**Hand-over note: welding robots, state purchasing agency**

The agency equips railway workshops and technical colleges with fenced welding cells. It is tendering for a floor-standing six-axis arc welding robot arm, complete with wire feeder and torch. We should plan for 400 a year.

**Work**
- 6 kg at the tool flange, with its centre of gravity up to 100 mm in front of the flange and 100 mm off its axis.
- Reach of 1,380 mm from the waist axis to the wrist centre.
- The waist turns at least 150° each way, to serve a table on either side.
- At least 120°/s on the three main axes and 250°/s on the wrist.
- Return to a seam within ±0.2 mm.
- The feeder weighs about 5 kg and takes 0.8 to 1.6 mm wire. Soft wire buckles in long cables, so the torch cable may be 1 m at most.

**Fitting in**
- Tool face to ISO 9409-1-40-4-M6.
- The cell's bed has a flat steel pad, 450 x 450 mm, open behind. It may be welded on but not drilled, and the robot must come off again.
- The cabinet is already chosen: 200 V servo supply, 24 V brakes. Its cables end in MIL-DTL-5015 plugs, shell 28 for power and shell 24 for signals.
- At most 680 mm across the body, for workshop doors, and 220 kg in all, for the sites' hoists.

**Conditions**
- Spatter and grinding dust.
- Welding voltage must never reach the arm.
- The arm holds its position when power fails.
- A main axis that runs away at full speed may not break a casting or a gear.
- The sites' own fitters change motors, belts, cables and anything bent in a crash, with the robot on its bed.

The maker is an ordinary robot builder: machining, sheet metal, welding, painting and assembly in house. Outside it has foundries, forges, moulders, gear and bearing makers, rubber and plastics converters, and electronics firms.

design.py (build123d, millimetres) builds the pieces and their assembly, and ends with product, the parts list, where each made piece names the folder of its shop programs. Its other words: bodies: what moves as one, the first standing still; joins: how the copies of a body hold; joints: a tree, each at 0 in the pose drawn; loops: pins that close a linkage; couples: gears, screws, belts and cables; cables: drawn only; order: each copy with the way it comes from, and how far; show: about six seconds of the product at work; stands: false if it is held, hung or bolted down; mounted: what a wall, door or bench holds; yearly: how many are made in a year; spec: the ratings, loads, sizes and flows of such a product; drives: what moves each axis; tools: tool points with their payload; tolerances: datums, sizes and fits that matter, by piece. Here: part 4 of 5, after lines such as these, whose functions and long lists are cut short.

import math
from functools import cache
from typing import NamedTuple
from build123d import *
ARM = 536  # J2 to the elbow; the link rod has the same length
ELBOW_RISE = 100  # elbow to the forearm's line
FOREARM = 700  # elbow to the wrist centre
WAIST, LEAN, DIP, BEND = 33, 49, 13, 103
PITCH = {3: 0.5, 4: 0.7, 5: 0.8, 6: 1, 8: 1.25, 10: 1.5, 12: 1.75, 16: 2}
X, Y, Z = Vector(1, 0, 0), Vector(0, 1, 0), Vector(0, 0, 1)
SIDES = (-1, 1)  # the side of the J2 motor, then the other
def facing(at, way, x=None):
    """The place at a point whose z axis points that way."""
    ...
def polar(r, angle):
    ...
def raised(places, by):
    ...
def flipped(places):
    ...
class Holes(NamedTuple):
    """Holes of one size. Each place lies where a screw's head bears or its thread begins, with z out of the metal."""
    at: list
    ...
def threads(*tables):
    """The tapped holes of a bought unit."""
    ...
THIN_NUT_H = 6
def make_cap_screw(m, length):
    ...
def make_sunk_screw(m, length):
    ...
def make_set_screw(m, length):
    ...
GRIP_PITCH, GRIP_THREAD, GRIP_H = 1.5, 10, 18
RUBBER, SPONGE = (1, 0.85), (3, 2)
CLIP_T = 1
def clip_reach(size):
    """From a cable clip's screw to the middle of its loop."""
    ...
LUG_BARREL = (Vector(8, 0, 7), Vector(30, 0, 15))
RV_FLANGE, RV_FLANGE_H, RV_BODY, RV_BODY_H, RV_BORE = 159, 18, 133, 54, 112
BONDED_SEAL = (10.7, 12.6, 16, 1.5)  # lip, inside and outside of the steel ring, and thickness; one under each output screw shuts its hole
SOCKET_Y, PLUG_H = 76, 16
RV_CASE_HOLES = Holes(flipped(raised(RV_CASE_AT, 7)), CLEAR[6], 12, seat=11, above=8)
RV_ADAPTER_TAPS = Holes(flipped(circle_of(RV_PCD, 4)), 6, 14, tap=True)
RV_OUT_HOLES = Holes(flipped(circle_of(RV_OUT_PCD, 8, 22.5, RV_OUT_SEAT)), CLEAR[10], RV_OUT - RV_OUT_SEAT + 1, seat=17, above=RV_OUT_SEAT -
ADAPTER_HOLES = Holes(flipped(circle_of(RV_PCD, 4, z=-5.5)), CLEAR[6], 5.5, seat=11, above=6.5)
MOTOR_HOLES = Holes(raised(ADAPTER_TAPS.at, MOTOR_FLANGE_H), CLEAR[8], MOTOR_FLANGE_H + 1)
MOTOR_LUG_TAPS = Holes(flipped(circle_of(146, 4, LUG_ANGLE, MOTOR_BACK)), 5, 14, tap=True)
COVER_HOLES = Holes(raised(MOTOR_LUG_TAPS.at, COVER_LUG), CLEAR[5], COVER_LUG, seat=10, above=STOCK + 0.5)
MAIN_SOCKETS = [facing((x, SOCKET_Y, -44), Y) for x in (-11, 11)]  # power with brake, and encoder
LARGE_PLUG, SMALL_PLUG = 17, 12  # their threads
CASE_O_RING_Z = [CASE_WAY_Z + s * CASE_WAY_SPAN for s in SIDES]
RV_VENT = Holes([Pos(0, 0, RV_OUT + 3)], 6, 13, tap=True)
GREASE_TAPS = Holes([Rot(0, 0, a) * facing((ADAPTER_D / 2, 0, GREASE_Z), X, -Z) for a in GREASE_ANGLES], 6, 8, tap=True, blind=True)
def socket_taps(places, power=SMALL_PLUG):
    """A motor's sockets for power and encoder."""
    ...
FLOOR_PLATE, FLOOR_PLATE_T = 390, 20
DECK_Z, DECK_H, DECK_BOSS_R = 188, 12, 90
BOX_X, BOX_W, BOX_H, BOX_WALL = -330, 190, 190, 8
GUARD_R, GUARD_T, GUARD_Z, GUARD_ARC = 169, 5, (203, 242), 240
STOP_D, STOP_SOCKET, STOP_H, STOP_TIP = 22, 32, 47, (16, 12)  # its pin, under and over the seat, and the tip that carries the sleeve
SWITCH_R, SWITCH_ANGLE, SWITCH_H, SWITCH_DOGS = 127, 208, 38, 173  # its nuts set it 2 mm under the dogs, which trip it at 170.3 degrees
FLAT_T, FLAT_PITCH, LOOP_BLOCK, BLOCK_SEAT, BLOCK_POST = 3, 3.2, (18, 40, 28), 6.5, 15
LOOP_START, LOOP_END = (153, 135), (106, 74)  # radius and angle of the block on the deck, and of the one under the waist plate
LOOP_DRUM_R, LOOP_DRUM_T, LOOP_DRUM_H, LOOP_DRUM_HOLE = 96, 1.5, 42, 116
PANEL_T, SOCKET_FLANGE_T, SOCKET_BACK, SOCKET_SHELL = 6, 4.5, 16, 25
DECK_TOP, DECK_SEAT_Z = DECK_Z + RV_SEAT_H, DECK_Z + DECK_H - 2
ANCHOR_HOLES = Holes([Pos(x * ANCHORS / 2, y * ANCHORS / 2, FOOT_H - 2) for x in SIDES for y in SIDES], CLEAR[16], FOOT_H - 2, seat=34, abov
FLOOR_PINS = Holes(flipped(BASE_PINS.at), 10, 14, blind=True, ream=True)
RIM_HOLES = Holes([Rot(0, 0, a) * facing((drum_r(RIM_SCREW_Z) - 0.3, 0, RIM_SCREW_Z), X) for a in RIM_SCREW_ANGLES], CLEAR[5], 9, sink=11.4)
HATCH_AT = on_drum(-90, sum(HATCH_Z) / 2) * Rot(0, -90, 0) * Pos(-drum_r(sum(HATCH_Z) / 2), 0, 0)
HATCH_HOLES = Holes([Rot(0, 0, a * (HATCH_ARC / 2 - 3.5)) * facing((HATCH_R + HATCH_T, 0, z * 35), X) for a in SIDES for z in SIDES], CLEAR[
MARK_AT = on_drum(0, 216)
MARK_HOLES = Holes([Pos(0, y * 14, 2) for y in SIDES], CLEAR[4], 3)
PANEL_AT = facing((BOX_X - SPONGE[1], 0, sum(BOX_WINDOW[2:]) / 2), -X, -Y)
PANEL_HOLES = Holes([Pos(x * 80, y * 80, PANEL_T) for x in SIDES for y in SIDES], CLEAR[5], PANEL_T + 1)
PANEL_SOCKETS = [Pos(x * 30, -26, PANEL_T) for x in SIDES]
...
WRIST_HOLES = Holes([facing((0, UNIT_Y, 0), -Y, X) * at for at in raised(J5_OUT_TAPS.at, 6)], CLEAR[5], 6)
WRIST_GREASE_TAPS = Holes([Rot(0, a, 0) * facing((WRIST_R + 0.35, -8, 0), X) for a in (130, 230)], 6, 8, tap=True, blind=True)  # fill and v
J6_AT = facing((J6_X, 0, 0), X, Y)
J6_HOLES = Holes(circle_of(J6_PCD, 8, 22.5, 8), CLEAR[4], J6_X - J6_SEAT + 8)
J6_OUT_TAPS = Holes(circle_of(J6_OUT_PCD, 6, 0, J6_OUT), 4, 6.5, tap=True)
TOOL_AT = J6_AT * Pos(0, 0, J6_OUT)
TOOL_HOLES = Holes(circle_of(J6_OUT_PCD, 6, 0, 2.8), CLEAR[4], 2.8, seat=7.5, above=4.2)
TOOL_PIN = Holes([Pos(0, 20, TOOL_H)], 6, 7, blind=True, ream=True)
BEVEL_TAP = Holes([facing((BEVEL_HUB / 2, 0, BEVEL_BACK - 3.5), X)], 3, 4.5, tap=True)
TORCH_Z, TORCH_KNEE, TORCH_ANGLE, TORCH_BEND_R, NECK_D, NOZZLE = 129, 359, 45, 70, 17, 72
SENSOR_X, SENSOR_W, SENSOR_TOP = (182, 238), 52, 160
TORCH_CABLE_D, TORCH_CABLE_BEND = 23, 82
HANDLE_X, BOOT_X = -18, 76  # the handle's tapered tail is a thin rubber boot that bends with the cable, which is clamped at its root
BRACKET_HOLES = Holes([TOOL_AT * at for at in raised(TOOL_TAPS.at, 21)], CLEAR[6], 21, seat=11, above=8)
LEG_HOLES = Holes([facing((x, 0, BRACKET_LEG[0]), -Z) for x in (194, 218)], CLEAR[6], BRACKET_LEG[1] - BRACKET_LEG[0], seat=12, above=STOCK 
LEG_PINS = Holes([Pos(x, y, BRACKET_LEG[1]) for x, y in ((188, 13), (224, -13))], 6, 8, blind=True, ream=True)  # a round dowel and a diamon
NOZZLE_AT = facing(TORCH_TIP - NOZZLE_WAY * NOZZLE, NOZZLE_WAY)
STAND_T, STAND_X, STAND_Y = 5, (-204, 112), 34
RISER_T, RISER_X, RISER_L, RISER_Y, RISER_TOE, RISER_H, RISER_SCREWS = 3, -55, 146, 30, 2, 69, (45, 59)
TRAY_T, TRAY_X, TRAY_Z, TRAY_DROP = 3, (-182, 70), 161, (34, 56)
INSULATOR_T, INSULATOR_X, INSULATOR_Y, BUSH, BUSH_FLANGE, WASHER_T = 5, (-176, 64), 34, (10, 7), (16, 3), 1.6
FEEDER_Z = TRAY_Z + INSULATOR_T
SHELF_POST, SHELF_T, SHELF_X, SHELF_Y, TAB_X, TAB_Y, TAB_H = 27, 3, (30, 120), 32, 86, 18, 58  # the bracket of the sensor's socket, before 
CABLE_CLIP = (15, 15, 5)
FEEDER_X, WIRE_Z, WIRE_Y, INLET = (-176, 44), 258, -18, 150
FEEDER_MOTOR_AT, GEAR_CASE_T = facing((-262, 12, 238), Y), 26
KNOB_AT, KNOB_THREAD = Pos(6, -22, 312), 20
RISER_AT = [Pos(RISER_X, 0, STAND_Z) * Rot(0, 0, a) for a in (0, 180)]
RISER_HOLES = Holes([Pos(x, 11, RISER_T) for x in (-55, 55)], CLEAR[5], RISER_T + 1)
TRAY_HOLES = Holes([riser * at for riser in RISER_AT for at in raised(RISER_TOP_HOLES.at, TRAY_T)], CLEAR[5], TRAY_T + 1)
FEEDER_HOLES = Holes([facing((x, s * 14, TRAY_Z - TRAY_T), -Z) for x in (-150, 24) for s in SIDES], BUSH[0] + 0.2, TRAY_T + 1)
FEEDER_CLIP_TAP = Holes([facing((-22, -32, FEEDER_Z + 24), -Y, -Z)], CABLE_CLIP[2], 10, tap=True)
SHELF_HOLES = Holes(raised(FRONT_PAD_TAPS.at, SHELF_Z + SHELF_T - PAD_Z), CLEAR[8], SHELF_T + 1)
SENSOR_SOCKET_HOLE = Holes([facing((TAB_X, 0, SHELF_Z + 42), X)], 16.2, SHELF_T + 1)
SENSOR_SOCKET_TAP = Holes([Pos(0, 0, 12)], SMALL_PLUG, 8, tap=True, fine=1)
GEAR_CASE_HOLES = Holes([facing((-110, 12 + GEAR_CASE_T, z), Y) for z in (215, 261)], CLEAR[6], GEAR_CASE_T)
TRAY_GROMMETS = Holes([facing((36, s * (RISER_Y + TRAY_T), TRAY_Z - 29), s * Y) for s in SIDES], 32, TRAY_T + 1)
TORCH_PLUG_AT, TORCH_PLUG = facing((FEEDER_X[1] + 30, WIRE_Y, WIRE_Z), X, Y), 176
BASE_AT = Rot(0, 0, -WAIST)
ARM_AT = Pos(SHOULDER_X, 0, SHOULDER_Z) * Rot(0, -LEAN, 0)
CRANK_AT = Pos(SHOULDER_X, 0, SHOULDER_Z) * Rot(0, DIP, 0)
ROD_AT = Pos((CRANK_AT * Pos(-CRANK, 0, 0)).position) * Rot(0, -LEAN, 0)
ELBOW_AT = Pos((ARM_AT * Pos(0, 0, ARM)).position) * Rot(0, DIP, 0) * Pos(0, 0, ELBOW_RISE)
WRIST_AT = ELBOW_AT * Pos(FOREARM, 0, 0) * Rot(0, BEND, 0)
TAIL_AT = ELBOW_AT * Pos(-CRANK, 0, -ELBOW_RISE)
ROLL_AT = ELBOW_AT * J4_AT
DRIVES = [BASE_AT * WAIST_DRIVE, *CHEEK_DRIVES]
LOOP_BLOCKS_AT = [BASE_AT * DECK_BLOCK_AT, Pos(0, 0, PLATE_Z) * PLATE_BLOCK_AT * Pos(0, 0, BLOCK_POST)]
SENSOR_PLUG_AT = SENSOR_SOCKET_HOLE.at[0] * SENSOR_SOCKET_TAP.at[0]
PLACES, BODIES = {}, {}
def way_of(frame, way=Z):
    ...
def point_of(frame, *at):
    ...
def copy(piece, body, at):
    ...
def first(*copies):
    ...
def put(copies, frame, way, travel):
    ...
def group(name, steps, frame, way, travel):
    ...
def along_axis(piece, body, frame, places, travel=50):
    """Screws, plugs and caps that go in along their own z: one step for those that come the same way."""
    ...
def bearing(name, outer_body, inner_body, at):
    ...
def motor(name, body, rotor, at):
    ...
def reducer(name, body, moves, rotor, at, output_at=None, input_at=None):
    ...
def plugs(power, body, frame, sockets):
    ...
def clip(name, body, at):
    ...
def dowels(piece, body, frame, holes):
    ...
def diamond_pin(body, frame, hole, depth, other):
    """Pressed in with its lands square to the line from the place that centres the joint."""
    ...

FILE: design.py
def main_drive(k, body, moves, output_at, screw, before_screws=()):
    """Reducer, adapter and motor of J1, J2 or J3. The output's screws pass through the reducer into the link."""
    at, rotor = DRIVES[k - 1], f"J{k} rotor"
    gears = [first(*reducer("Main reducer", body, moves, rotor, at, output_at), copy("Main reducer seal", body, at * facing(Z * RV_BODY_H, -Z))), *along_axis("Grease port screw", moves, output_at, RV_VENT.at, 12),
             {"put": [copy("Case O-ring", body, at * Pos(0, 0, z)) for z in CASE_O_RING_Z], "in_place": "opened"},
             put([copy(f"Bonded seal {part}", moves, output_at * seat) for seat in RV_OUT_HOLES.at for part in ("ring", "lip")], at, -Z, 40)]
    steps = [*group(f"J{k} reducer", gears, at, -Z, 260), *along_axis("Reducer screw", body, at, RV_CASE_HOLES.at), *before_screws, *along_axis(screw, moves, output_at, raised(RV_OUT_HOLES.at, BONDED_SEAL[3]), 120)]
    nipples = int(k == 1)  # J1's is turned to look down from the deck and out through the hatch's window
    steps += group(f"J{k} adapter", [first(copy("Motor adapter", body, at)), put(copy("Motor seal", body, at * Pos(0, 0, -3.5)), at, Z, 20), put(copy("Adapter O-ring", body, at * Pos(0, 0, -0.95)), at, Z, 20),
                                     *along_axis("Angled nipple", body, at, [tap * Rot(0, 0, 20) for tap in GREASE_TAPS.at[:nipples]], 12), *along_axis("Grease port screw", body, at, raised(GREASE_TAPS.at[nipples:], -0.3), 12)], at, -Z, 220)
    steps += [*along_axis("Adapter screw", body, at, ADAPTER_HOLES.at), put(motor("Main motor", body, rotor, at), at, -Z, 220), *along_axis("Main motor screw", body, at, MOTOR_HOLES.at), *plugs("Power plug", body, at, MAIN_SOCKETS)]
    if k > 1:
        steps += [put(copy("Motor cover", body, at), at, -Z, 110), *along_axis("Motor cover screw", body, at, COVER_HOLES.at)]
    return steps


def rod_bearings(pin_body, at):
    seats = [at * facing((0, s * ROD_SHOULDER, 0), s * Y) for s in SIDES]
    near, far = [[put(bearing("Rod bearing", "link rod", pin_body, seat), seat, Z, 30), put(copy("Rod bearing shield", pin_body, seat), seat, Z, 20)] for seat in seats]
    return [*near, put(copy("Cone spacer", pin_body, at * facing((0, 0, 0), Y)), at, Y, 30), *far, put(copy("Pin shim", pin_body, at * facing((0, CONE_Y, 0), Y)), at, Y, 20)]


def rod_pin(body, at):
    cap = at * facing((0, FORK_OUT, 0), Y)
    return [put(copy("Rod pin", body, at * facing((0, 0, 0), Y)), at, -Y, 70), put(copy("Pin cap", body, cap), at, Y, 20), *along_axis("Pin screw", body, cap, PIN_CAP_HOLE.at)]


def gasketed(cover, gasket, screw, body, seat, holes):
    at = seat * Pos(0, 0, RUBBER[1])
    return [put(copy(gasket, body, seat), seat, Z, 30), put(copy(cover, body, at), seat, Z, 30), *along_axis(screw, body, at, holes.at)]


def match_mark(body, at):
    return [put(copy("Match mark", body, at), at, X, 20), *along_axis("Match mark screw", body, at, MATCH_HOLES.at, 20)]


def zero_mark(body, at):
    return [put(copy("Zero mark", body, at), at, Z, 20), *along_axis("Mark screw", body, at, MARK_HOLES.at)]


def loop_block(body, at):
    return [put(copy("Loop block", body, at), at, Z, 40), *along_axis("Loop block screw", body, at, BLOCK_HOLES.at)]


def pulley(body, at):
    return [put(copy("Pulley", body, at), at, Z, 30), *along_axis("Pulley set screw", body, at, [tap * Pos(0, 0, r + 3 - PULLEY_HUB / 2) for tap, r in zip(PULLEY_TAPS.at, (SHAFT_FLAT, WRIST_SHAFT / 2))], 12)]


def mitre_gear(body, at):
    return [put(copy("Mitre gear", body, at), at, -Z, 25), *along_axis("Gear set screw", body, at, raised(BEVEL_TAP.at, SHAFT_FLAT + 3 - BEVEL_HUB / 2), 12)]


def base_steps():
    b, panel, pin, switch = BASE_AT, BASE_AT * PANEL_AT, BASE_AT * WAIST_STOP_HOLE.at[0], BASE_AT * WAIST_SWITCH_HOLE.at[0]
    steps = [first(copy("Base", "base", b)), put(copy("Cable guard", "base", b), b, Z, 50), *along_axis("Guard screw", "base", b, RIM_HOLES.at),
             put(copy("Waist stop", "base", pin), b, Z, 50), put(copy("Stop sleeve", "base", pin * Pos(0, 0, STOP_H - STOP_TIP[1])), b, Z, 20),
             *group("overtravel switch", [first(copy("Overtravel switch", "base", switch)), put(copy("Switch nut", "base", switch), b, Z, 50)], b, Z, 70),
             put(copy("Switch nut", "base", switch * Pos(0, 0, DECK_Z - DECK_SEAT_Z - THIN_NUT_H)), b, -Z, 20), *loop_block("base", LOOP_BLOCKS_AT[0])]
    plate = Pos(0, 0, PLATE_Z)
    drum = plate * facing((0, 0, 0), -Z, X)
    fitted = [first(copy("Waist plate", "turret", plate)), *along_axis("Stop dog screw", "turret", plate, STOP_DOG_TAP.at), *along_axis("Switch dog screw", "turret", plate, SWITCH_DOG_TAPS.at),
              *along_axis("Block post", "turret", plate, PLATE_BLOCK_TAPS.at), put(copy("Loop drum", "turret", drum), drum, Z, 30), *along_axis("Drum screw", "turret", drum, LOOP_DRUM_HOLES.at), *loop_block("turret", LOOP_BLOCKS_AT[1])]
    steps += main_drive(1, "base", "turret", Pos(0, 0, DECK_Z), "Waist screw", group("waist plate", fitted, b, Z, 60))
    board = panel * BOARD_AT
    sockets = [put(copy(piece, "base", panel * at * Pos(0, 0, -PANEL_T - RUBBER[1])), panel, -Z, 40) for name, at in zip(("Panel socket", "Signal socket"), PANEL_SOCKETS) for piece in (name + " gasket", name)]
    steps += [put(copy("Panel gasket", "base", panel * Pos(0, 0, -SPONGE[1])), panel, Z, 20), put(copy("Hatch gasket", "base", b * HATCH_AT), b, -Y, 40)]
    steps += group("connector panel", [first(copy("Connector panel", "base", panel)), *sockets, *along_axis("Socket screw", "base", panel, SOCKET_HOLES.at), *along_axis("Standoff", "base", panel, STANDOFF_TAPS.at),
                                       put(copy("Battery board", "base", board), board, Z, 20), *along_axis("Board screw", "base", board, BOARD_HOLES.at)], panel, Z, 60)
    return [*steps, *along_axis("Panel screw", "base", panel, PANEL_HOLES.at), put(copy("Base hatch", "base", b * HATCH_AT), b, -Y, 40), *along_axis("Hatch screw", "base", b * HATCH_AT, HATCH_HOLES.at),
            *zero_mark("base", b * MARK_AT), *along_axis("Earth lug", "base", b, EARTH_TAP.at, 20), *along_axis("Earth screw", "base", b, raised(EARTH_TAP.at, 2), 20)]


def floor_steps():
    b = BASE_AT
    return [first(copy("Floor plate", "base", b)), *dowels("Base dowel", "base", b, FLOOR_PINS), *group("base", base_steps(), b, Z, 30),
            *along_axis("Anchor washer", "base", b, ANCHOR_HOLES.at, 20), *along_axis("Anchor screw", "base", b, raised(ANCHOR_HOLES.at, 3))]


def shoulder_steps():
    t, j2_switch, j3_switch = Location(), J2_STOP_AT * END_SWITCH_AT, ARM_AT * FLAT_SWITCH_AT
    end_stop = [first(copy("Shoulder stop", "turret", J2_STOP_AT)), *along_axis("Shoulder buffer", "turret", J2_STOP_AT, J2_BUFFER_TAPS.at, 20),
                put(copy("Shoulder switch", "turret", j2_switch), j2_switch, Z, 20), *along_axis("Shoulder switch screw", "turret", j2_switch, END_SWITCH_HOLES.at, 30)]
    steps = [put(copy("Turret", "turret", t), t, Z, 60), *along_axis("Turret screw", "turret", t, TURRET_HOLES.at),
             *along_axis("Core plug", "turret", t, [facing((CORE_HOLE_AT[0], s * CHEEK_IN, CORE_HOLE_AT[1]), -s * Y) for s in SIDES], 20), *along_axis("Lead grommet", "turret", t, LEAD_HOLES.at, 20), *match_mark("turret", CHEEK_MARK_AT),
             *along_axis("Floor grip", "turret", t, [FLOOR_GRIP_AT], 20), *along_axis("Switch grommet", "turret", t, [SWITCH_LEAD_AT], 20), *along_axis("Floor screw", "turret", t, HOLDING_TAPS.at, 12),
             *along_axis("Vent plug", "turret", t, VENT_HOLE.at, 20), *along_axis("Service plug", "turret", t, SERVICE_TAP.at, 20), *zero_mark("turret", SKIRT_MARK_AT), *along_axis("Grease nipple", "turret", t, CHEEK_NIPPLE_TAPS.at, 20),
             *group("shoulder stop", end_stop, t, -Y, 30), *along_axis("Shoulder stop screw", "turret", t, J2_STOP_HOLES.at), *along_axis("Stop dowel", "turret", J2_STOP_AT, raised(J2_STOP_PINS.at, -15), 50)]
    link = [first(copy("Link rod", "link rod", ROD_AT)), *rod_bearings("crank", ROD_AT), *rod_bearings("elbow", TAIL_AT), put(copy("Crank", "crank", CRANK_AT), CRANK_AT, X, 80), *rod_pin("crank", ROD_AT),
            *along_axis("Dog screw", "crank", CRANK_AT, CRANK_DOG_TAPS.at, 20)]
    hub = CRANK_AT * facing((0, FORK_OUT, 0), Y, X)
    shaft = [first(copy("Crank shaft", "crank", hub)), put(bearing("Arm bearing", "lower arm", "crank", ARM_AT * facing((0, ARM_BEARING_Y, 0), Y)), t, -Y, 40)]
    steps += group("lower arm", [first(copy("Lower arm", "lower arm", ARM_AT)), *along_axis("Arm plug", "lower arm", ARM_AT, [ARM_PLUG_AT], 20), *along_axis("Open buffer", "lower arm", ARM_AT, OPEN_BUFFER_TAP.at, 20),
                                 *match_mark("lower arm", ARM_AT * HUB_MARK_AT), *clip("Hub clip", "lower arm", ARM_AT * HUB_CLIP_TAP.at[0]), *clip("Arm clip", "lower arm", ARM_AT * ARM_CLIP_TAP.at[0]),
                                 put(copy("Crank switch", "lower arm", j3_switch), j3_switch, Z, 160), *along_axis("Crank switch screw", "lower arm", j3_switch, FLAT_SWITCH_HOLES.at, 20),
                                 *along_axis("Dog screw", "lower arm", ARM_AT, HUB_DOG_TAPS.at, 20), *group("crank and rod", link, ARM_AT, -X, 170), *group("crank shaft", shaft, t, Y, 70),
                                 *along_axis("Crank shaft screw", "crank", hub, CRANK_KEEP_HOLES.at)], Rot(0, 20, 0), Z, 230)
    steps += main_drive(2, "turret", "lower arm", ARM_AT * facing((0, -CHEEK_OUT, 0), Y, X), "Arm screw") + main_drive(3, "turret", "crank", CRANK_AT * facing((0, CHEEK_OUT, 0), -Y, X), "Crank screw")
    for lid in LID_AT:
        steps += gasketed("Wiring lid", "Lid gasket", "Lid screw", "turret", lid, LID_HOLES)
    return steps

def elbow_steps():
    e, r, nose, shaft, junction = ELBOW_AT, ROLL_AT, ELBOW_AT * NOSE_AT, ELBOW_AT * ROLL_SHAFT_AT, ELBOW_AT * JUNCTION_AT
    drive = [first(*reducer("Roll reducer", "elbow", "forearm", "J4 rotor", r)), put([*motor("Roll motor", "elbow", "J4 rotor", r), copy("Roll motor tube", "elbow", r)], r, -Z, 60), *along_axis("Roll motor screw", "elbow", r, J4_MOTOR_HOLES.at, 140),
             *plugs("Wrist power plug", "elbow", r, J4_SOCKETS)]
    front = [first(copy("Nose ring", "elbow", nose)), put(copy("Roll seal", "elbow", nose * Pos(0, 0, NOSE_H - NOSE_LIP) * Rot(180, 0, 0)), r, -Z, 30)]
    pinned = [first(copy("Roll shaft", "forearm", shaft)), *dowels("Forearm dowel", "forearm", shaft, ROLL_SHAFT_PIN)]
    housing = [first(copy("Elbow housing", "elbow", e)), *along_axis("Arm buffer", "elbow", e, BUFFER_TAP.at), *along_axis("Keel grip", "elbow", e, [KEEL_GRIP_AT], 100), *clip("Keel clip", "elbow", e * KEEL_CLIP_AT),
               *group("J4 drive", drive, r, Z, 200), *along_axis("Roll reducer screw", "elbow", r, J4_HOLES.at),
               *group("nose", front, r, Z, 30), *along_axis("Nose screw", "elbow", nose, NOSE_HOLES.at), *group("roll shaft", pinned, r, Z, 40), *along_axis("Roll shaft screw", "forearm", shaft, ROLL_SHAFT_HOLES.at),
               *along_axis("Grease nipple", "elbow", e, NOSE_NIPPLE_TAP.at, 20), *along_axis("Grease port screw", "elbow", e, raised(NOSE_OUTLET_TAP.at, -0.3), 12),
               put(copy("Junction block", "elbow", junction), e, Z, 90), *along_axis("Junction screw", "elbow", junction, JUNCTION_HOLES.at)]
    seats = [ARM_AT * facing((0, s * ELBOW_SEAT_Y, ARM), -s * Y) for s in SIDES]
    cones, shields = [bearing("Elbow bearing", "lower arm", "elbow", seat) for seat in seats], [copy("Elbow bearing shield", "elbow", seat) for seat in seats]
    pin, cap = [e * facing((0, y, -ELBOW_RISE), Y) for y in (0, ELBOW_CONE_Y)]
    steps = [*group("elbow", housing, e, Z, 120), *group("elbow shaft", [first(copy("Elbow shaft", "elbow", pin)), put(cones[0], e, Y, 110), put(shields[0], e, Y, 110)], e, -Y, 120),
             put(shields[1], e, Y, 30), put(cones[1], e, Y, 30), put(copy("Shaft cap", "elbow", cap), e, Y, 20), *along_axis("Pin screw", "elbow", cap, SHAFT_CAP_HOLE.at)]
    for seat, ear in zip(seats, EARS):
        steps += [put(copy("Elbow shim", "lower arm", seat * Pos(0, 0, -ELBOW_SHIM)), seat, -Z, 20), put(copy("Elbow cap", "lower arm", ARM_AT * ear), seat, -Z, 20), *along_axis("Cap screw", "lower arm", ARM_AT * ear, CAP_HOLES.at)]
    return steps + rod_pin("elbow", TAIL_AT)


def junction_steps():
    """The leads are plugged once both arms are in place; then the cover closes over them."""
    e, junction = ELBOW_AT, ELBOW_AT * JUNCTION_AT
    trunk = [{"put": [copy(piece, "elbow", junction * at)], "path": [[45 * v for v in way_of(e, X)], [90 * v for v in way_of(e, Z)]]} for piece, at in zip(("Trunk power plug", "Trunk signal plug"), TRUNK_SOCKETS)]
    branches = [step for sockets in BRANCH_SOCKETS for step in plugs("Wrist power plug", "elbow", junction, sockets)]
    return [*trunk, *branches, {"put": [copy("Cover seal", "elbow", e)], "in_place": "wound"}, put(copy("Rear cover", "elbow", e), e, -X, 220), *along_axis("Rear cover screw", "elbow", e, HOOD_HOLES.at)]


def forearm_steps():
    e, w = ELBOW_AT, WRIST_AT
    near, far, twist, tool = e * UNIT_AT[0], e * UNIT_AT[1], w * J6_AT, w * TOOL_AT
    bend_output, cross, driven_gear = w * facing((0, UNIT_Y, 0), -Y, X), e * facing((FOREARM, 0, 0), -Y, X), w * facing((0, 0, 0), X, -Y) * Rot(0, 0, 180 / BEVEL_TEETH - BEND)
    ends = [e * facing((FOREARM, s * PULLEY_Y, 0), s * Y, X) for s in SIDES]
    steps = group("forearm", [first(copy("Forearm", "forearm", e)), *along_axis("Forearm grip", "forearm", e, [ROOT_GRIP_AT], 70)], e, X, 30)
    for at, pocket in zip(ROOT_HOLES.at, ROOT_POCKETS):  # each goes into its pocket from the side
        steps.append({"put": [copy("Forearm screw", "forearm", e * at)], "path": [[25.2 * v for v in way_of(e, X)], [40 * v for v in way_of(e * pocket.at)]]})
    steps += group("wrist body", [first(copy("Wrist body", "wrist", w)), *along_axis("Grease port screw", "wrist", w, raised(WRIST_GREASE_TAPS.at, -0.3), 12)], w, X, 120)
    steps += [*group("J5 reducer", [first(*reducer("Bend reducer", "forearm", "wrist", "J5 input", far, bend_output)), *dowels("Wrist dowel", "wrist", bend_output, J5_OUT_PIN), *pulley("J5 input", ends[1])], e, Y, 60),
              *along_axis("Bend reducer screw", "forearm", far, J5_HOLES.at), *along_axis("Wrist screw", "wrist", w, WRIST_HOLES.at, 80)]
    steps += group("J6 reducer", [first(*reducer("Twist reducer", "wrist", "flange", "J6 input", twist, input_at=driven_gear * Pos(0, 0, J6_X))), put(bearing("Shaft bearing", "wrist", "J6 input", w * facing((BEVEL_BACK + 1, 0, 0), X)), w, -X, 30),
                                  put(copy("Shaft shim", "J6 input", w * facing((BEVEL_BACK, 0, 0), X)), w, -X, 25), *mitre_gear("J6 input", driven_gear)], w, X, 90)
    flange = [first(copy("Tool flange", "flange", tool)), *diamond_pin("flange", tool, TOOL_PIN.at[0], TOOL_PIN.depth, Location())]
    steps += [*along_axis("Twist reducer screw", "wrist", twist, J6_HOLES.at), *group("tool flange", flange, w, X, 20), *along_axis("Flange screw", "flange", tool, TOOL_HOLES.at)]
    steps += group("trunnion", [first(copy("Trunnion", "forearm", near)), put(bearing("Wrist bearing", "wrist", "forearm", near * Pos(0, 0, 9)), near, Z, 20),
                                put(bearing("Shaft bearing", "forearm", "J6 cross shaft", near * Pos(0, 0, 9)), near, Z, 20), put(bearing("Shaft bearing", "forearm", "J6 cross shaft", near * Pos(0, 0, -6)), near, -Z, 20),
                                put(copy("Cross shaft", "J6 cross shaft", cross), cross, Z, 60), put(copy("Shaft shim", "J6 cross shaft", cross * Pos(0, 0, BEVEL_BACK)), cross, -Z, 25), *mitre_gear("J6 cross shaft", cross),
                                put(copy("Shaft shim", "J6 cross shaft", cross * Pos(0, 0, PULLEY_Y - 1)), cross, Z, 30), *pulley("J6 cross shaft", ends[0])], e, -Y, 60)
    steps += along_axis("Trunnion screw", "forearm", near, TRUNNION_HOLES.at)
    for at, side, k in zip(MOTOR_AT, SIDE_AT, (6, 5)):
        m, rotor = e * at, f"J{k} rotor"
        steps += group(f"J{k} motor", [first(*motor("Wrist motor", "forearm", rotor, m)), *pulley(rotor, m * Pos(0, 0, PULLEY_Y - PLATE_Y)), put(copy("Motor plate", "forearm", m), m, Z, 40),
                                       *along_axis("Wrist motor screw", "forearm", m, WRIST_MOTOR_HOLES.at, 90), *plugs("Wrist power plug", "forearm", m, WRIST_SOCKETS)], m, Z, 110)
        steps += [*along_axis("Plate screw", "forearm", m, raised(PLATE_SCREWS, MOTOR_PLATE_T)), {"put": [copy(f"J{k} belt", "forearm", m * Pos(0, 0, PULLEY_Y - PLATE_Y + BELT_Z))], "in_place": "wound"}]  # an endless belt that is laid over the flanges with the plate slid forward
    for side in SIDE_AT:
        steps += gasketed("Side cover", "Side gasket", "Side cover screw", "forearm", e * side, SIDE_COVER_HOLES)
    return steps


def welding_steps():
    e, w = ELBOW_AT, WRIST_AT
    parts = [*[copy(part, "flange", w) for part in ("Shock sensor", "Torch insulator", "Torch handle", "Torch holder", "Torch neck")], copy("Torch nozzle", "flange", w * NOZZLE_AT)]
    pins = [*dowels("Sensor dowel", "flange", w, LEG_PINS._replace(at=LEG_PINS.at[:1])), *diamond_pin("flange", w, LEG_PINS.at[1], LEG_PINS.depth, LEG_PINS.at[0])]
    torch = [first(copy("Torch bracket", "flange", w)), *pins, put(parts, w, Z, 30), *along_axis("Sensor screw", "flange", w, LEG_HOLES.at)]
    feeder = [first(copy("Feeder tray", "elbow", e)), put(copy("Feeder insulator", "elbow", e), e, Z, 20), *along_axis("Insulating bush", "elbow", e, FEEDER_HOLES.at, 20),
              put([*[copy(f"Feeder {part}", "elbow", e) for part in ("body", "motor", "mechanism")], copy("Feeder knob", "elbow", e * KNOB_AT)], e, Z, 30), *along_axis("Gear case screw", "elbow", e, GEAR_CASE_HOLES.at),
              *along_axis("Feeder washer", "elbow", e, raised(FEEDER_HOLES.at, BUSH_FLANGE[1]), 20), *along_axis("Feeder screw", "elbow", e, raised(FEEDER_HOLES.at, BUSH_FLANGE[1] + WASHER_T)),
              *along_axis("Tray plug", "elbow", e, TRAY_GROMMETS.at, 20), *clip("Feeder clip", "elbow", e * FEEDER_CLIP_TAP.at[0])]
    socket = [first(copy("Socket bracket", "elbow", e)), *along_axis("Sensor socket", "elbow", e, SENSOR_SOCKET_HOLE.at, 20), *along_axis("Socket nut", "elbow", e, flipped(raised(SENSOR_SOCKET_HOLE.at, -SHELF_T)), 12)]
    front, rear = raised(FRONT_PAD_TAPS.at, STAND_T), raised(REAR_PAD_TAPS.at, STAND_T)
    return [*group("torch", torch, w, X, 30), *along_axis("Bracket screw", "flange", w, BRACKET_HOLES.at),
            put(copy("Feeder plate", "elbow", e), e, Z, 20), *along_axis("Stand screw", "elbow", e, rear), *along_axis("Stand post", "elbow", e, front), put([copy("Feeder riser", "elbow", e * at) for at in RISER_AT], e, Z, 20),
            *along_axis("Riser screw", "elbow", e, [riser * at for riser in RISER_AT for at in RISER_HOLES.at]), *group("sensor socket", socket, e, Z, 20), *along_axis("Post screw", "elbow", e, SHELF_HOLES.at),
            *group("feeder", feeder, e, Z, 70), *along_axis("Tray screw", "elbow", e, TRAY_HOLES.at), *along_axis("Tray nut", "elbow", e, flipped(raised(TRAY_HOLES.at, -TRAY_T - RISER_T)), 12),
            *along_axis("Torch plug", "elbow", e, [TORCH_PLUG_AT]), *along_axis("Sensor plug", "elbow", e, [SENSOR_PLUG_AT], 14)]


ORDER = floor_steps() + shoulder_steps() + elbow_steps() + forearm_steps() + junction_steps() + welding_steps()

# ---------------------------------------------------------------- cables
def stop(body, frame, at, way=None):
    return body, Vector(point_of(frame, *at)), Vector(way_of(frame, Vector(way).normalized())) if way else None


def cable(d, stops, finish="black rubber"):
    """A stop without a direction takes the mean of the runs before and after it."""
    through = []
    for k, (body, at, way) in enumerate(stops):
        way = way or ((at - stops[k - 1][1]).normalized() + (stops[k + 1][1] - at).normalized()).normalized()
        through.append([body, [round(v, 2) for v in at], [round(v, 4) for v in way]])
    return {"d": d, "finish": finish, "through": through}


def round_waist(body, r, angle, z, turn):
    """On a circle about J1, running to the left (1) or to the right (-1)."""
    return stop(body, BASE_AT if body == "base" else Location(), (*polar(r, angle), z), (*polar(turn, angle + 90), 0))


def at_plug(body, frame):
    return stop(body, frame, (0, 0, PLUG_H), -Z)


def from_panel(line, y, z):
    return stop("base", BASE_AT, (BOX_X - SPONGE[1] + RUBBER[1] + SOCKET_BACK, 30 - 60 * line + y, 72 + z), X)


def from_deck(line, level):
    """From the panel through the deck to the loop's first block. Line 0 is power, line 1 signal; the levels serve J2, the wrist and J3."""
    b, x = BASE_AT, 9 * line - 149
    return cable((8, 9, 8)[level] - 2 * line, [
        from_panel(line, 0, 9 * level - 6), stop("base", b, (-240 + 14 * line, -30 - 28 * line, 76 + 14 * level)), stop("base", b, (x - 10 + 6 * line, -42 - 6 * line - 8 * level, 130 + 16 * level)),
        stop("base", b, (x, 12 - 19 * level, DECK_Z + 4 + level), (0, 1, 0.7)), stop("base", LOOP_BLOCKS_AT[0], (4.5 - 9 * line, LOOP_BLOCK[1] / 2, 5 + 9 * level), -Y)])


def flat_cable(k):
    """Along the guard, and in a rolling bend on to the drum. Over J1's range the bend rolls from -109 to 23 degrees."""
    outer, inner, z, bend = GUARD_R - GUARD_T - FLAT_PITCH * (k + 0.55), LOOP_DRUM_R + FLAT_PITCH * (k + 0.55), DECK_Z + DECK_H + 15, -30
    x, end = 7 - FLAT_PITCH * k, LOOP_BLOCK[1] / 2
    return cable(FLAT_T, [stop("base", LOOP_BLOCKS_AT[0], (x, -end, 15), -Y), *[round_waist("base", outer, a, z, -1) for a in range(110, bend - 1, -20)],
                          stop("base", BASE_AT * Rot(0, 0, bend), ((outer + inner) / 2, (inner - outer) / 2, z), -X), round_waist("base", inner, bend, z, 1),
                          *[round_waist("turret", inner, a, z, 1) for a in range(bend - WAIST + 21, 43, 21)], stop("turret", LOOP_BLOCKS_AT[1], (-x, end, 16), -Y)], "grey plastic")


def from_loop(line, level):
    """Where a round cable leaves the loop's second block, and its radius there."""
    return stop("turret", LOOP_BLOCKS_AT[1], (9 * line - 4.5, -LOOP_BLOCK[1] / 2, 23 - 9 * level), -Y), LOOP_END[0] + 9 * line - 2.5


def over_plate(r, angle):
    """In the gap between the waist plate and the turret's floor."""
    return round_waist("turret", r, angle, PLATE_Z + PLATE_H + 6, 1)


def to_shoulder(line, s):
    t, (start, r), y = Location(), from_loop(line, 1 + s), s * 7.5 * line
    rise = [stop("turret", t, (*polar(r, 105), 268), Z)] if s > 0 else [round_waist("turret", r, 104, 209, 1), *[over_plate(r, a) for a in (154, 196, 238)], stop("turret", t, (4, -r, 292))]
    slack = [stop("turret", t, at) for at in ((62, 165, 412), (42, 192, 320), (62, 196, 222), (108, 182, 216), (146, 176, 290), (172, 166, 380))] if (line, s) == (0, 1) else []  # hangs beside the far cheek
    slack += [stop("turret", t, (116 + 14 * line, -140 - 14 * line, 408 - 4 * line), X)] * (s < 0)
    return cable(8 - 2 * line, [start, *rise, stop("turret", t, (50, s * 112 + 1.2 * y, 328)), *[stop("turret", LEAD_HOLES.at[s > 0], (*LEAD_WAYS[line][:2], z), Z) for z in (-8, 1)], *slack, at_plug("turret", CHEEK_DRIVES[s > 0] * MAIN_SOCKETS[line])])


def thin_from_loop(x, z):
    """Where a switch's lead leaves the loop's second block, between the round cables."""
    return stop("turret", LOOP_BLOCKS_AT[1], (x, -LOOP_BLOCK[1] / 2, z), -Y)


def through_grip(body, at, way):
    """From the end of its thread to its head."""
    return [stop(body, at, (*way[:2], z), Z) for z in (-GRIP_THREAD, GRIP_H)]


HUB_LOOP_R = 126  # J2's loop stands off the hub with the slack that the arm takes up as it leans back on to its buffer


def to_hub(line):
    """Under the turret's floor and up through its grip, beside the crank's way, round the hub, and in at its window to the clip."""
    t, a, y = Location(), ARM_AT, TRUNK_Y[line]
    start, r = from_loop(line, 1) if line < 2 else (thin_from_loop(0, 9.5), LOOP_END[0] - 9.5)
    across = [stop("turret", t, (*polar(r, 113), 241), (*polar(1, 203), 0.9)), stop("turret", t, (*polar(r - 8, 142), 272), (*polar(1, 250), 0)), stop("turret", t, (-46 - 0.7 * y, -22 - 0.8 * y, 272), (*polar(1, 325), 0)),
              stop("turret", FLOOR_GRIP_AT, (-29, FLOOR_WAYS[line][1], -39), X), *through_grip("turret", FLOOR_GRIP_AT, FLOOR_WAYS[line])]
    hub = [stop("turret", t, (148, -y - 58, 384)), stop("lower arm", a * Rot(0, 80, 0), (HUB_LOOP_R, -y - 54, 0), Z), stop("lower arm", a, (68, -y - 44, -72), (0.25, 0.1, 1)), stop("lower arm", a, (61, -y - 28, -4), (-0.1, 0.15, 1)),
           stop("lower arm", a, (50.5, -y - 20, 32), (-0.35, 0.2, 1)), stop("lower arm", a * HUB_CLIP_TAP.at[0], (clip_reach(HUB_CLIP) + (-1.5, -1.5, 4)[line], 0, CLIP_T + (4.6, 12.6, 11.5)[line]), -Y)]
    return [start, *across, *hub]


COIL_X, COIL_R, COIL_PITCH, COIL_TOP = 9, 18, 82, ARM - 165


def coil(line):
    """Between the arm's clip and the keel's grip both cables are formed into open turns. As the elbow opens and gives back 112 mm, these widen from 36 to 60 across, clear of the walls."""
    end, rise = 780 - 180 * line, COIL_PITCH / 2 / math.pi / COIL_R
    angles = [30 + (end - 30) * k / 9 for k in range(10)]
    return [stop("lower arm", ARM_AT * Pos(COIL_X, 0, COIL_TOP), (*polar(COIL_R, a), (a - end) * COIL_PITCH / 360), (*polar(1, a + 90), rise)) for a in angles]


def to_elbow(line):
    a, e, y = ARM_AT, ELBOW_AT, 20 - 40 * line  # each side of the rod
    held = stop("lower arm", a * ARM_CLIP_TAP.at[0], (clip_reach(ARM_CLIP), 0, CLIP_T + 4.6 + 8 * line), -Y)
    lug = [stop("lower arm", a, (-2, y, ARM - 86), (-0.25, 0, 1)), stop("elbow", e * Pos(0, 0, -ELBOW_RISE) * Rot(0, 148, 0), (56, y, 0), -Z)]
    return cable(TRUNK_D[line], [*to_hub(line), held, *coil(line), *lug, *through_grip("elbow", e * KEEL_GRIP_AT, KEEL_WAYS[line]), at_plug("elbow", e * JUNCTION_AT * TRUNK_SOCKETS[line])])


def switch_leads():
    t, a, j2 = Location(), ARM_AT, J2_STOP_AT * END_SWITCH_AT
    cheek = [stop("turret", t, (-24, 104, 268), Z), stop("turret", t, (-4, 103, 372), Z), *[stop("turret", SWITCH_LEAD_AT, (0, 0, z), Z) for z in (-CHEEK_WALL, 4)], stop("turret", t, (-6, 54, 440))]
    return [cable(3, [thin_from_loop(0, 18.5), *cheek, stop("turret", j2, (END_SWITCH[0], 0, END_SWITCH[2] / 2), -X)]),
            cable(TRUNK_D[2], [*to_hub(2), stop("lower arm", a, (37, 6, 88), Y), stop("lower arm", a * FLAT_SWITCH_AT, (FLAT_SWITCH_END, 0, FLAT_SWITCH[2] / 2), -X)])]


def from_junction(line, k):
    return stop("elbow", ELBOW_AT * JUNCTION_AT * BRANCH_SOCKETS[k][line], (0, 0, PLUG_H), Z)


def to_roll_motor(line):
    e = ELBOW_AT
    return cable(5, [from_junction(line, 0), stop("elbow", e, (-146, 12 * line + 2, 48 - 2 * line), X), stop("elbow", e, (-60, 10 * line + 5, 40)), at_plug("elbow", ROLL_AT * J4_SOCKETS[line])])


def to_wrist(line, k):
    """Through the keel's clip, the hollow J4 motor, reducer and shaft, and the forearm's grip; k is 0 for J5 and 1 for J6."""
    row = line if k else 1 - line  # the two motors face opposite ways
    e, s = ELBOW_AT, 2 * row - 1
    y, z = (2 * k - 1) * WRIST_LEAD_SPREAD, s * WRIST_LEAD_SPREAD
    held = stop("elbow", e * KEEL_CLIP_AT, (clip_reach(KEEL_CLIP) + 5.2 * line - 2.6, 0, CLIP_T + KEEL_CLIP[1] / 2 + 2.6 - 5.2 * k), -Y)
    through = [from_junction(line, k + 1), stop("elbow", e, (-132 + 14 * k, 11 * line - 12, 42 - 7 * k)), held, stop("elbow", e, (40, y, z), X), stop("elbow", e, (90, y, z), X),
               *[stop("forearm", e, (ROOT_GRIP_AT.position.X + x, y, z), X) for x in (-GRIP_H, GRIP_THREAD)]]
    over = [stop("forearm", e, (364, -6, 17 * s)), stop("forearm", e, (421, -14, 34.5 * s), X), stop("forearm", e, (462, 2, 19 * s))] if k else []
    return cable(WRIST_LEAD_D, [*through, *over, at_plug("forearm", e * MOTOR_AT[1 - k] * WRIST_SOCKETS[line])])


def to_waist_motor(line):
    """Low along the foot, and up to the plug from below, which leaves the grease gun its way."""
    b, socket = BASE_AT, DRIVES[0] * MAIN_SOCKETS[line]
    return cable(8 - 2 * line, [from_panel(line, 0, -15), stop("base", b, (-190, -20 - 30 * line, 48)), stop("base", b, (-80 - 14 * line, -100 - 8 * line, 44)),
                                stop("base", DRIVES[0], (MAIN_SOCKETS[line].position.X, SOCKET_Y + PLUG_H + 26, -74), Z), at_plug("base", socket)])


def welding_cables():
    t, e, w = Location(), ELBOW_AT, WRIST_AT
    a, b = FEEDER_X

    def hanging(tie, foot):
        """Down to where the three are tied together, and on to the floor."""
        x, y = tie
        return [stop("turret", t, (x, y, 415), -Z), stop("turret", t, (foot[0], foot[1], 8 - FLOOR_PLATE_T), (foot[0] - x, foot[1] - y, 0))]

    bend = w * Pos(HANDLE_X, 0, TORCH_Z) * Rot(-22, 0, 0) * Pos(0, 0, -TORCH_CABLE_BEND) * Rot(0, -85, 0)  # the cable hangs a little to the near side, with the slack that the wrist's turns take up
    arch = [stop("elbow", t, (233, -55, 1104)), stop("forearm", t, (343, -82, 1019)), stop("forearm", t, (443, -72, 936)), stop("flange", bend, (0, 0, TORCH_CABLE_BEND), X)]
    lead = [stop("elbow", t, (-35, -5, 1079)), stop("elbow", t, (44, -10, 1027), X), stop("elbow", t, (148, -42, 1060)), stop("elbow", t, (233, -76, 1095), X), stop("forearm", t, (343, -101, 1012)), stop("forearm", t, (443, -89, 930)),
            stop("forearm", t, (529, -62, 885)), stop("flange", w, (-60, -26, 122)), stop("flange", w, (20, -8, 152)), stop("flange", w, (76, 10, 152)), stop("flange", w, (125, 6, 155))]
    return [cable(TORCH_CABLE_D, [stop("elbow", e * TORCH_PLUG_AT, (0, 0, TORCH_PLUG), Z), *arch, *[stop("flange", w, (x, 0, TORCH_Z), X) for x in (HANDLE_X, BOOT_X)]], "#33353c plastic"),
            cable(6, [stop("elbow", e * SENSOR_PLUG_AT, (0, 0, PLUG_H), Z), *lead, stop("flange", w, (SENSOR_X[0] - 12, 0, 153), X)]),
            cable(4, [stop("elbow", e * SENSOR_SOCKET_HOLE.at[0], (0, 0, -10), -Z), stop("elbow", e, (-170, 0, 136), -X), stop("elbow", e * FEEDER_MOTOR_AT, (0, 70, 14), -Y)]),
            cable(9, [stop("elbow", e, (b + 66, WIRE_Y, FEEDER_Z + 14), X), stop("elbow", e * TORCH_PLUG_AT, (0, -27, 110), Y)]),
            cable(15, [stop("elbow", e, (b + 28, WIRE_Y, WIRE_Z - 30), X), stop("elbow", e, (182, -40, 216), X), stop("elbow", e, (224, -44, 175), -Z), stop("elbow", e, (182, -46, 134), -X), stop("elbow", e, (60, -44, 175), -X),
                       stop("elbow", e * FEEDER_CLIP_TAP.at[0], (clip_reach(CABLE_CLIP), 0, CLIP_T + CABLE_CLIP[1] / 2), -Y), stop("elbow", e, (-252, -48, 152), -X),
                       stop("elbow", e, (-407, -55, 180)), stop("elbow", e, (-590, -82, 244), -X), stop("turret", t, (-819, -115, 1217)), stop("turret", t, (-807, -150, 938)), *hanging((-784, -200), (-540, -210))]),
            cable(14, [stop("elbow", e, (a - INLET, WIRE_Y, WIRE_Z), -X), stop("elbow", e, (-508, -30, 226)), stop("turret", t, (-865, -100, 1174)), stop("turret", t, (-880, -150, 995)), *hanging((-801, -202), (-900, -420))]),
            cable(10, [stop("elbow", e * FEEDER_MOTOR_AT, (0, 0, 58), Z), stop("elbow", e, (-268, 104, 170), -Z), stop("elbow", e, (-330, 30, 122)), stop("elbow", e, (-440, 10, 148)), stop("elbow", e, (-610, -40, 252), -X), stop("turret", t, (-832, -98, 1217)),
                       stop("turret", t, (-816, -135, 938)), *hanging((-790, -186), (-560, -180))]),
            cable(9, [stop("base", BASE_AT * EARTH_TAP.at[0], tuple(LUG_BARREL[1]), LUG_BARREL[1] - LUG_BARREL[0]), stop("base", BASE_AT, (-270, 118, 22)), stop("base", BASE_AT, (-380, 130, 5 - FLOOR_PLATE_T), -X)])]

# The controller's cabinet gives, through the two sockets of the panel:
#   motor power   200 V three-phase from six amplifiers that limit each motor's current and trip on overload, behind a 15 A breaker
#                 and two contactors that the stop buttons, the enabling switch (not yet proven), the three overtravel switches and the shock sensor drop.
#                 J1, J2, J3: 5.5 A, 13 A at peak, each in its own 8 mm cable (4 x 1 mm2, and 2 x 0.5 mm2 for the brake).
#                 J4: 1.6 A, 5 A at peak; J5, J6: 0.9 A, 2.8 A at peak; one 9 mm cable to the junction block in the elbow housing, and a 5 mm cable from there to each motor.
#                 The trunk's plug has nine phases, earth and one pair for the three brakes; every plug that carries motor power is rated 600 V or more, against pulses of 283 V.
#   brakes        24 V, 0.4 A for each large one and 0.25 A for each small one, from the brake outputs, in the motors' power cables. Without power they hold.
#   encoders      5 V, 0.15 A and a data pair each, to the amplifiers' inputs: 6 mm cables to J1, J2 and J3, a 7 mm cable to the junction block, and 5 mm cables to J4, J5 and J6.
#   back-up       3.6 V, 0.3 mA, from the cell on the battery board to the signal socket, and on in the encoder cables.
#   overtravel    24 V, 20 mA, from the switches at J1, J2 and J3 to the stop circuit. The last two have 3 mm leads to the loop's block, and go on with the encoders' lines.
#   earth         a core in each power cable to its motor's frame, and a 9 mm lead (16 mm2) from the lug on the base's foot to the cell's earth bar.
# The harness is clamped on both sides of each joint. It is renewed as one, through the deck's slot and the rear window, with the robot in place.
# Round J1, three flat cables carry these lines: one the power of J2 and J3 (12 x 1 mm2), one that of the wrist (16 x 0.5 mm2), one the signals.
# It also gives 24 V, 3 A to the feeder's motor by the 10 mm cable, which also takes the shock sensor's contact, from the socket before the tray, to the stop circuit.
# The wire comes through the 14 mm conduit; wire, current and gas go on through the torch cable. Feeder and torch are insulated from the robot.
CABLES = [*[run for line in (0, 1) for run in (
              to_waist_motor(line), to_shoulder(line, -1), to_shoulder(line, 1), to_elbow(line), to_wrist(line, 0), to_wrist(line, 1), to_roll_motor(line))],
          *[from_deck(line, level) for line in (0, 1) for level in range(3)], *[flat_cable(k) for k in range(3)],
          cable(4, [from_panel(1, -11, -10), stop("base", BASE_AT, (-200, -74, 66)), stop("base", BASE_AT * WAIST_SWITCH_HOLE.at[0], (0, 0, -26), Z)]),
          cable(3, [from_panel(1, 10, 12), stop("base", BASE_AT, (-286, -4, 114)), stop("base", BASE_AT * PANEL_AT * BOARD_AT, (-36, 0, BOARD_T), -Z)]),
          *switch_leads(), *welding_cables()]

# ---------------------------------------------------------------- pieces
CREAM, BLUE, BLACK = "#dcd9c9 paint", "#4a7699 paint", "#1c1c20 paint"
# Every screw is set with a locking compound, which also seals those that pass through a reducer's grease.
CAP_SCREWS = {"Reducer screw": (6, 25), "Waist screw": (10, 50), "Arm screw": (10, 50), "Crank screw": (10, 80), "Adapter screw": (6, 16), "Main motor screw": (8, 25), "Motor cover screw": (5, 40),
              "Stop dog screw": (12, 16), "Dog screw": (6, 10), "Shoulder switch screw": (3, 25), "Crank switch screw": (3, 12), "Arm clip screw": (4, 10), "Keel clip screw": (4, 10),
              "Switch dog screw": (8, 12), "Loop block screw": (6, 30), "Drum screw": (5, 10), "Hub clip screw": (4, 10), "Earth screw": (6, 10),
              "Socket screw": (3, 12), "Board screw": (3, 6), "Panel screw": (5, 16), "Hatch screw": (5, 12), "Mark screw": (4, 10), "Anchor screw": (16, 40), "Turret screw": (10, 40),
              "Lid screw": (6, 10), "Roll motor screw": (4, 16), "Roll reducer screw": (3, 14), "Nose screw": (5, 20), "Roll shaft screw": (5, 20), "Junction screw": (4, 10), "Forearm screw": (8, 25),
              "Bend reducer screw": (3, 12), "Wrist screw": (5, 14), "Twist reducer screw": (4, 30), "Flange screw": (4, 8), "Trunnion screw": (4, 12), "Wrist motor screw": (4, 12), "Plate screw": (4, 12),
              "Side cover screw": (4, 12), "Sensor screw": (6, 30), "Feeder screw": (6, 25), "Bracket screw": (6, 30), "Stand screw": (8, 20), "Riser screw": (5, 8), "Tray screw": (5, 14),
              "Gear case screw": (6, 40), "Match mark screw": (3, 8), "Shoulder stop screw": (10, 40), "Crank shaft screw": (6, 30), "Rear cover screw": (4, 14), "Feeder clip screw": (5, 10), "Post screw": (8, 12)}
SUNK_SCREWS = {"Guard screw": (5, 12), "Pin screw": (6, 16), "Cap screw": (5, 14)}
SET_SCREWS = {"Pulley set screw": (4, 3), "Gear set screw": (3, 3), "Grease port screw": (6, 6), "Floor screw": (8, 8)}


def screw(name):
    return make_cap_screw(*CAP_SCREWS[name]) if name in CAP_SCREWS else make_sunk_screw(*SUNK_SCREWS[name]) if name in SUNK_SCREWS else make_set_screw(*SET_SCREWS[name])


def made(name, material, finish):
    return {name: {"folder": name.lower().replace(" ", "_"), "material": material, "finish": finish}}


def unit(bought, parts):
    """The pieces of one bought unit: material, finish, grams and tapped holes of each."""
    return {name: {"bought": bought, "material": material, "finish": finish, "grams": grams, **({"threads": threads(*taps)} if taps else {})} for name, (material, finish, grams, *taps) in parts.items()}


def races(name, bought, grams, outer=0.55):
    return unit(bought, {name + " outer ring": ("bearing steel", "ground steel", round(outer * grams)), name + " inner ring": ("bearing steel", "ground steel", round((1 - outer) * grams))})


def studded(name, bought, material, finish, grams, d, top, bottom, *taps, pitch=None):
    return {name: {"bought": bought, "material": material, "finish": finish, "grams": grams,
                   "threads": [{"male": True, "d": d, "pitch": pitch or PITCH[d], "from": [0, 0, top], "to": [0, 0, bottom]}, *threads(*taps)]}}


def copies(name, piece):
    return [at * piece for at in PLACES[name]]


PIECES = {
    **made("Base", "cast iron", BLUE), **made("Base hatch", "steel DC01", BLUE), **made("Connector panel", "aluminium 5052-H32", BLUE), **made("Cable guard", "steel DC01", "zinc steel"),
    **made("Zero mark", "stainless steel 304", "stainless steel"), **made("Battery board", "FR4", "green"), **made("Waist plate", "mild steel S235", "blackened steel"),
    **made("Turret", "ductile iron", CREAM), **made("Wiring lid", "steel DC01", CREAM), **made("Motor adapter", "steel C45", "#77797a paint"), **made("Motor cover", "aluminium A356", BLACK),
    **made("Lower arm", "aluminium A356", CREAM), **made("Crank", "ductile iron", CREAM), **made("Crank shaft", "steel C45", "blackened steel"), **made("Link rod", "aluminium A356", CREAM),
    **made("Rod pin", "alloy steel 42CrMo4", "blackened steel"), **made("Pin cap", "steel C45", "blackened steel"), **made("Elbow shaft", "alloy steel 42CrMo4", "bright steel"), **made("Elbow cap", "aluminium 6061-T6", "#34363a paint"),
    **made("Elbow housing", "aluminium A356", CREAM), **made("Rear cover", "aluminium A356", CREAM), **made("Nose ring", "aluminium 6061-T6", CREAM), **made("Roll shaft", "steel C45", CREAM),
    **made("Forearm", "aluminium A356", CREAM), **made("Side cover", "aluminium A356", CREAM), **made("Motor plate", "aluminium 5052-H32", "aluminium"),
    **made("Wrist body", "aluminium A356", CREAM), **made("Trunnion", "steel C45", "blackened steel"), **made("Cross shaft", "steel C45", "bright steel"), **made("Tool flange", "steel C45", "blackened steel"),
    **made("Torch bracket", "aluminium A356", "#74726c paint"), **made("Feeder plate", "mild steel S235", BLACK), **made("Feeder riser", "steel DC01", BLACK), **made("Feeder tray", "steel DC01", CREAM),
    **made("Floor plate", "mild steel S235", CREAM), **made("Match mark", "stainless steel 304", "grey steel"), **made("Cone spacer", "steel C45", "bright steel"),
    **made("Waist stop", "mild steel S235", "blackened steel"), **made("Loop drum", "steel DC01", "zinc steel"), **made("Shoulder stop", "mild steel S235", "blackened steel"),
    **made("Shaft cap", "steel C45", "blackened steel"), **made("Feeder insulator", "phenolic laminate", "#2b211c plastic"), **made("Socket bracket", "steel DC01", "zinc steel"),
    **made("Side gasket", "rubber NBR", "black rubber"), **made("Lid gasket", "rubber NBR", "black rubber"), **made("Panel gasket", "foam", "black rubber"), **made("Hatch gasket", "foam", "black rubber"),
    **unit("cycloidal reducer, two-stage, size 42, 121 to 1, 412 N m, with angular-contact main bearings and a rotary shaft seal at its output", {
        "Main reducer case": ("alloy steel", "grey steel", 2500, RV_ADAPTER_TAPS), "Main reducer output": ("alloy steel", "bright steel", 3600, RV_VENT), "Main reducer input": ("alloy steel", "bright steel", 200),
        "Main reducer seal": ("rubber", "black rubber", 15)}),
    **unit("AC servo motor 200 V 1000 W, 4.8 N m, 130 flange, with 24 V spring brake and absolute encoder", {
        "Main motor frame": ("aluminium", BLACK, 1400, MOTOR_LUG_TAPS, *socket_taps(MAIN_SOCKETS, LARGE_PLUG)), "Main motor stator": ("electrical steel", "copper", 2300), "Main motor rotor": ("steel", "bright steel", 1500),
        "Main motor brake": ("steel", "grey steel", 1600), "Main motor encoder": ("aluminium", "black plastic", 200)}),
    **unit("strain wave reducer with hollow input and motor flange, size 20, 80 to 1, 34 N m, crossed roller bearing for a tilting moment of 187 N m", {
        "Roll reducer case": ("alloy steel", "grey steel", 800, J4_MOTOR_TAPS), "Roll reducer output": ("bearing steel", "bright steel", 350, J4_OUT_TAPS), "Roll reducer input": ("alloy steel", "bright steel", 180)}),
    **unit("hollow-shaft AC servo motor 200 V 200 W, 0.64 N m, with 24 V spring brake and absolute encoder", {
        "Roll motor frame": ("aluminium", BLACK, 380), "Roll motor stator": ("electrical steel", "copper", 420), "Roll motor rotor": ("steel", "bright steel", 350),
        "Roll motor brake": ("steel", "grey steel", 400), "Roll motor encoder": ("aluminium", "black plastic", 120, *socket_taps(J4_SOCKETS)), "Roll motor tube": ("acetal", "white plastic", 19)}),
    **unit("flat AC servo motor 200 V 100 W, 0.32 N m, 60 flange, with 24 V spring brake and absolute encoder", {
        "Wrist motor frame": ("aluminium", BLACK, 150), "Wrist motor stator": ("electrical steel", "copper", 230), "Wrist motor rotor": ("steel", "bright steel", 140),
        "Wrist motor brake": ("steel", "grey steel", 220), "Wrist motor encoder": ("aluminium", "black plastic", 90, *socket_taps(WRIST_SOCKETS))}),
    **unit("strain wave reducer, flat unit 17 with crossed roller bearing, 80 to 1, 22 N m", {
        "Bend reducer case": ("alloy steel", "grey steel", 280), "Bend reducer output": ("bearing steel", "bright steel", 190, J5_OUT_TAPS), "Bend reducer input": ("alloy steel", "bright steel", 70)}),
    **unit("strain wave reducer, unit 17 with crossed roller bearing, 50 to 1, 16 N m", {
        "Twist reducer case": ("alloy steel", "blackened steel", 410), "Twist reducer output": ("bearing steel", "blackened steel", 380, J6_OUT_TAPS), "Twist reducer input": ("alloy steel", "bright steel", 90)}),
    **races("Arm bearing", "sealed thin section bearing 6820-2RS C3, 100 x 125 x 13, radial, 18.3 kN", 310), **races("Elbow bearing", "taper roller bearing 32006, 30 x 55 x 17", 170, 0.3),
    **races("Rod bearing", "taper roller bearing 30202, 15 x 35 x 11.75", 54, 0.35),
    **races("Wrist bearing", "sealed thin section bearing 6806-2RS, 30 x 42 x 7, radial, 2.9 kN", 25), **races("Shaft bearing", "sealed ball bearing 608-2RS, 8 x 22 x 7", 12),
    **unit("rotary shaft seal 30 x 47 x 7, type A, nbr", {"Motor seal": ("rubber", "black rubber", 15)}), **unit("rotary shaft seal 60 x 80 x 8, type A, nbr", {"Roll seal": ("rubber", "black rubber", 40)}),
    **unit("bonded seal M10, 10.7 x 16 x 1.5, nitrile, 400 bar", {"Bonded seal ring": ("steel", "zinc steel", 0.9), "Bonded seal lip": ("rubber", "black rubber", 0.07)}),
    "Adapter O-ring": {"bought": "ORING 120x2.5"}, "Case O-ring": {"bought": "ORING 129x2"}, "Base dowel": {"bought": "ISO2338 10x24"}, **unit("hardened dowel pin 10 x 40, m6, with an M6 pull-out thread, ISO 8735", {"Stop dowel": ("alloy steel", "ground steel", 22, STOP_DOWEL_TAP)}),
    **{f"{name} dowel": {"bought": "ISO2338 6x14"} for name in ("Forearm", "Sensor")}, "Wrist dowel": {"bought": "ISO2338 6x16"},
    **unit("diamond locating pin 6 x 14, hardened and ground, press-fit shank r6, relieved head 6 long", {"Diamond pin": ("alloy steel", "ground steel", 2.5)}),
    "Anchor washer": {"bought": "ISO7089 M16", "finish": "zinc steel"}, "Tray nut": {"bought": "ISO7040 M5", "finish": "zinc steel"},
    "Feeder washer": {"bought": "ISO7089 M6", "finish": "zinc steel"}, "Switch nut": {"bought": "ISO4035 M12x1", "finish": "zinc steel"},
    **unit("shim ring 15 x 21 x 1, steel, DIN 988", {"Pin shim": ("steel", "bright steel", 1.3)}), **unit("shim ring 8 x 14 x 1, steel, DIN 988", {"Shaft shim": ("steel", "bright steel", 0.8)}),
    **unit("shim ring 45 x 55 x 0.5, steel, DIN 988", {"Elbow shim": ("steel", "bright steel", 3)}),
    **unit("sheet steel grease shield, size 30202 AV", {"Rod bearing shield": ("steel", "zinc steel", 2)}), **unit("sheet steel grease shield, size 32006 AV", {"Elbow bearing shield": ("steel", "zinc steel", 4)}),
    **unit("short-hub timing pulley HTD 3M-24 for a 9 mm belt, hub 6 long, bore 8", {"Pulley": ("aluminium 6061", "aluminium", 14, PULLEY_TAPS)}),
    **{f"J{k} belt": {"bought": f"timing belt round-tooth 3 mm, 9 wide, endless, {belt_teeth(span)} teeth", "material": "rubber", "finish": "black rubber", "grams": round(0.06 * belt_teeth(span)), "flexible": True} for k, span in zip((6, 5), BELT_SPANS)},
    **unit("mitre gear, module 1, 20 teeth, hardened, bore 8", {"Mitre gear": ("case-hardened steel", "blackened steel", 16, BEVEL_TAP)}),
    **studded("Power plug", "keyed round power plug M17, 7 pins, 630 V 14 A", "brass", "black plastic", 25, LARGE_PLUG, 0, -7, pitch=1),
    **studded("Wrist power plug", "keyed round power plug M12, 6 crimp contacts, 630 V 8 A", "brass", "black plastic", 15, SMALL_PLUG, 0, -7, pitch=1),
    **studded("Encoder plug", "keyed round plug M12, 8 crimp contacts, 30 V 2 A", "brass", "black plastic", 15, SMALL_PLUG, 0, -7, pitch=1),
    **unit("keyed rectangular power plug with a latch, 12 crimp contacts at 4.2 mm, 600 V 9 A", {"Trunk power plug": ("PA6", "white plastic", 8)}),
    **studded("Trunk signal plug", "keyed round plug M12, 12 pins, 30 V 1.5 A", "brass", "black plastic", 15, SMALL_PLUG, 0, -7, pitch=1),
    **studded("Sensor plug", "keyed round plug M12, 4 pins, 30 V 2 A", "brass", "nickel", 15, SMALL_PLUG, 0, -7, pitch=1),
    **studded("Sensor socket", "bulkhead socket M12, 4 pins, 30 V 2 A, with an M16 x 1.5 stem", "brass", "nickel", 22, 16, 0, -10, SENSOR_SOCKET_TAP, pitch=1.5),
    **unit("lock nut M16 x 1.5, for cable glands", {"Socket nut": ("brass", "nickel", 4, Holes([Pos(0, 0, 4)], 16, 4, tap=True, fine=1.5))}),
    **unit("flanged round connector, shell 28, 37 pins, 500 V 13 A, for rear mounting", {"Panel socket": ("aluminium", "#5c6350 paint", 90, SOCKET_TAPS[0])}),
    **unit("flanged round connector, shell 24, 24 pins, 200 V 13 A, for rear mounting", {"Signal socket": ("aluminium", "#5c6350 paint", 70, SOCKET_TAPS[1])}),
    **unit("neoprene flange gasket for a round connector, shell 28", {"Panel socket gasket": ("rubber", "black rubber", 1.2)}),
    **unit("neoprene flange gasket for a round connector, shell 24", {"Signal socket gasket": ("rubber", "black rubber", 1)}),
    **unit("crimped cable lug M6, 16 mm2", {"Earth lug": ("copper, tinned", "tin", 7)}),
    **unit("cable P-clip 15, M5", {"Feeder clip": ("steel", "zinc steel", 6)}),
    **{name: entry for piece, size in (("Hub clip", 15), ("Arm clip", 14), ("Keel clip", 12)) for name, entry in unit(f"lined cable P-clip {size}, M4", {piece: ("steel", "zinc steel", 4)}).items()},
    **studded("Floor grip", "split cord grip M32 x 1.5, clamping insert for cables of 9, 7 and 3 mm, IP54", "PA6", "black plastic", 24, TRUNK_GRIP[0], 0, -GRIP_THREAD, pitch=GRIP_PITCH),
    **studded("Keel grip", "split cord grip M32 x 1.5, clamping insert for cables of 9 and 7 mm, IP54", "PA6", "black plastic", 24, TRUNK_GRIP[0], 0, -GRIP_THREAD, pitch=GRIP_PITCH),
    **studded("Forearm grip", "split cord grip M25 x 1.5, clamping insert for four cables of 5 mm, IP54", "PA6", "black plastic", 15, ROOT_GRIP_SIZE[0], 0, -GRIP_THREAD, pitch=GRIP_PITCH),
    **studded("Service plug", "taper screw plug DIN906 M36x1.5, steel, hexagon socket 19", "steel", "zinc steel", 92, SERVICE_PLUG[0], 0, -SERVICE_PLUG[1], pitch=SERVICE_TAP.pitch),
    "Cover seal": {"bought": "self-adhesive EPDM sponge strip 6 x 4, 760 long", "material": "foam", "finish": "black rubber", "grams": 3},
    **unit("moulded splice block of a flat robot cable, 600 V 13 A", {"Loop block": ("PA6", "black plastic", 25)}),
    **unit("insulating shoulder bush M6, 10 x 7, flange 16 x 3", {"Insulating bush": ("PA6-GF30", "black plastic", 1)}),
    **unit("moulded distribution block with 4 keyed power sockets, 600 V 8 A, and 4 signal sockets, 30 V", {"Junction block": ("PBT", "white plastic", 170, *JUNCTION_THREADS)}),
    **studded("Standoff", "hexagon standoff M3 x 8, with a stud 6 long", "brass", "brass", 2, 3, 0, -6, Holes([Pos(0, 0, BOARD_STANDOFF)], 3, 6, tap=True)),
    **studded("Block post", "hexagon standoff M6 x 15, with a stud 10 long", "brass", "brass", 11, 6, 0, -10, Holes([Pos(0, 0, BLOCK_POST)], 6, 10, tap=True)),
    **studded("Stand post", "hexagon standoff M8 x 27, with a stud 20 long", "steel", "zinc steel", 34, 8, 0, -20, Holes([Pos(0, 0, SHELF_POST)], 8, 12, tap=True)),
    **studded("Overtravel switch", "inductive proximity switch M12 x 1, range 4 mm, 24 V, normally closed", "stainless steel", "stainless steel", 35, 12, SWITCH_H - 4, -20, pitch=1),
    **unit("inductive proximity switch 17 x 17 x 30, range 5 mm, 24 V, normally closed", {"Shoulder switch": ("PBT", "yellow plastic", 18)}),
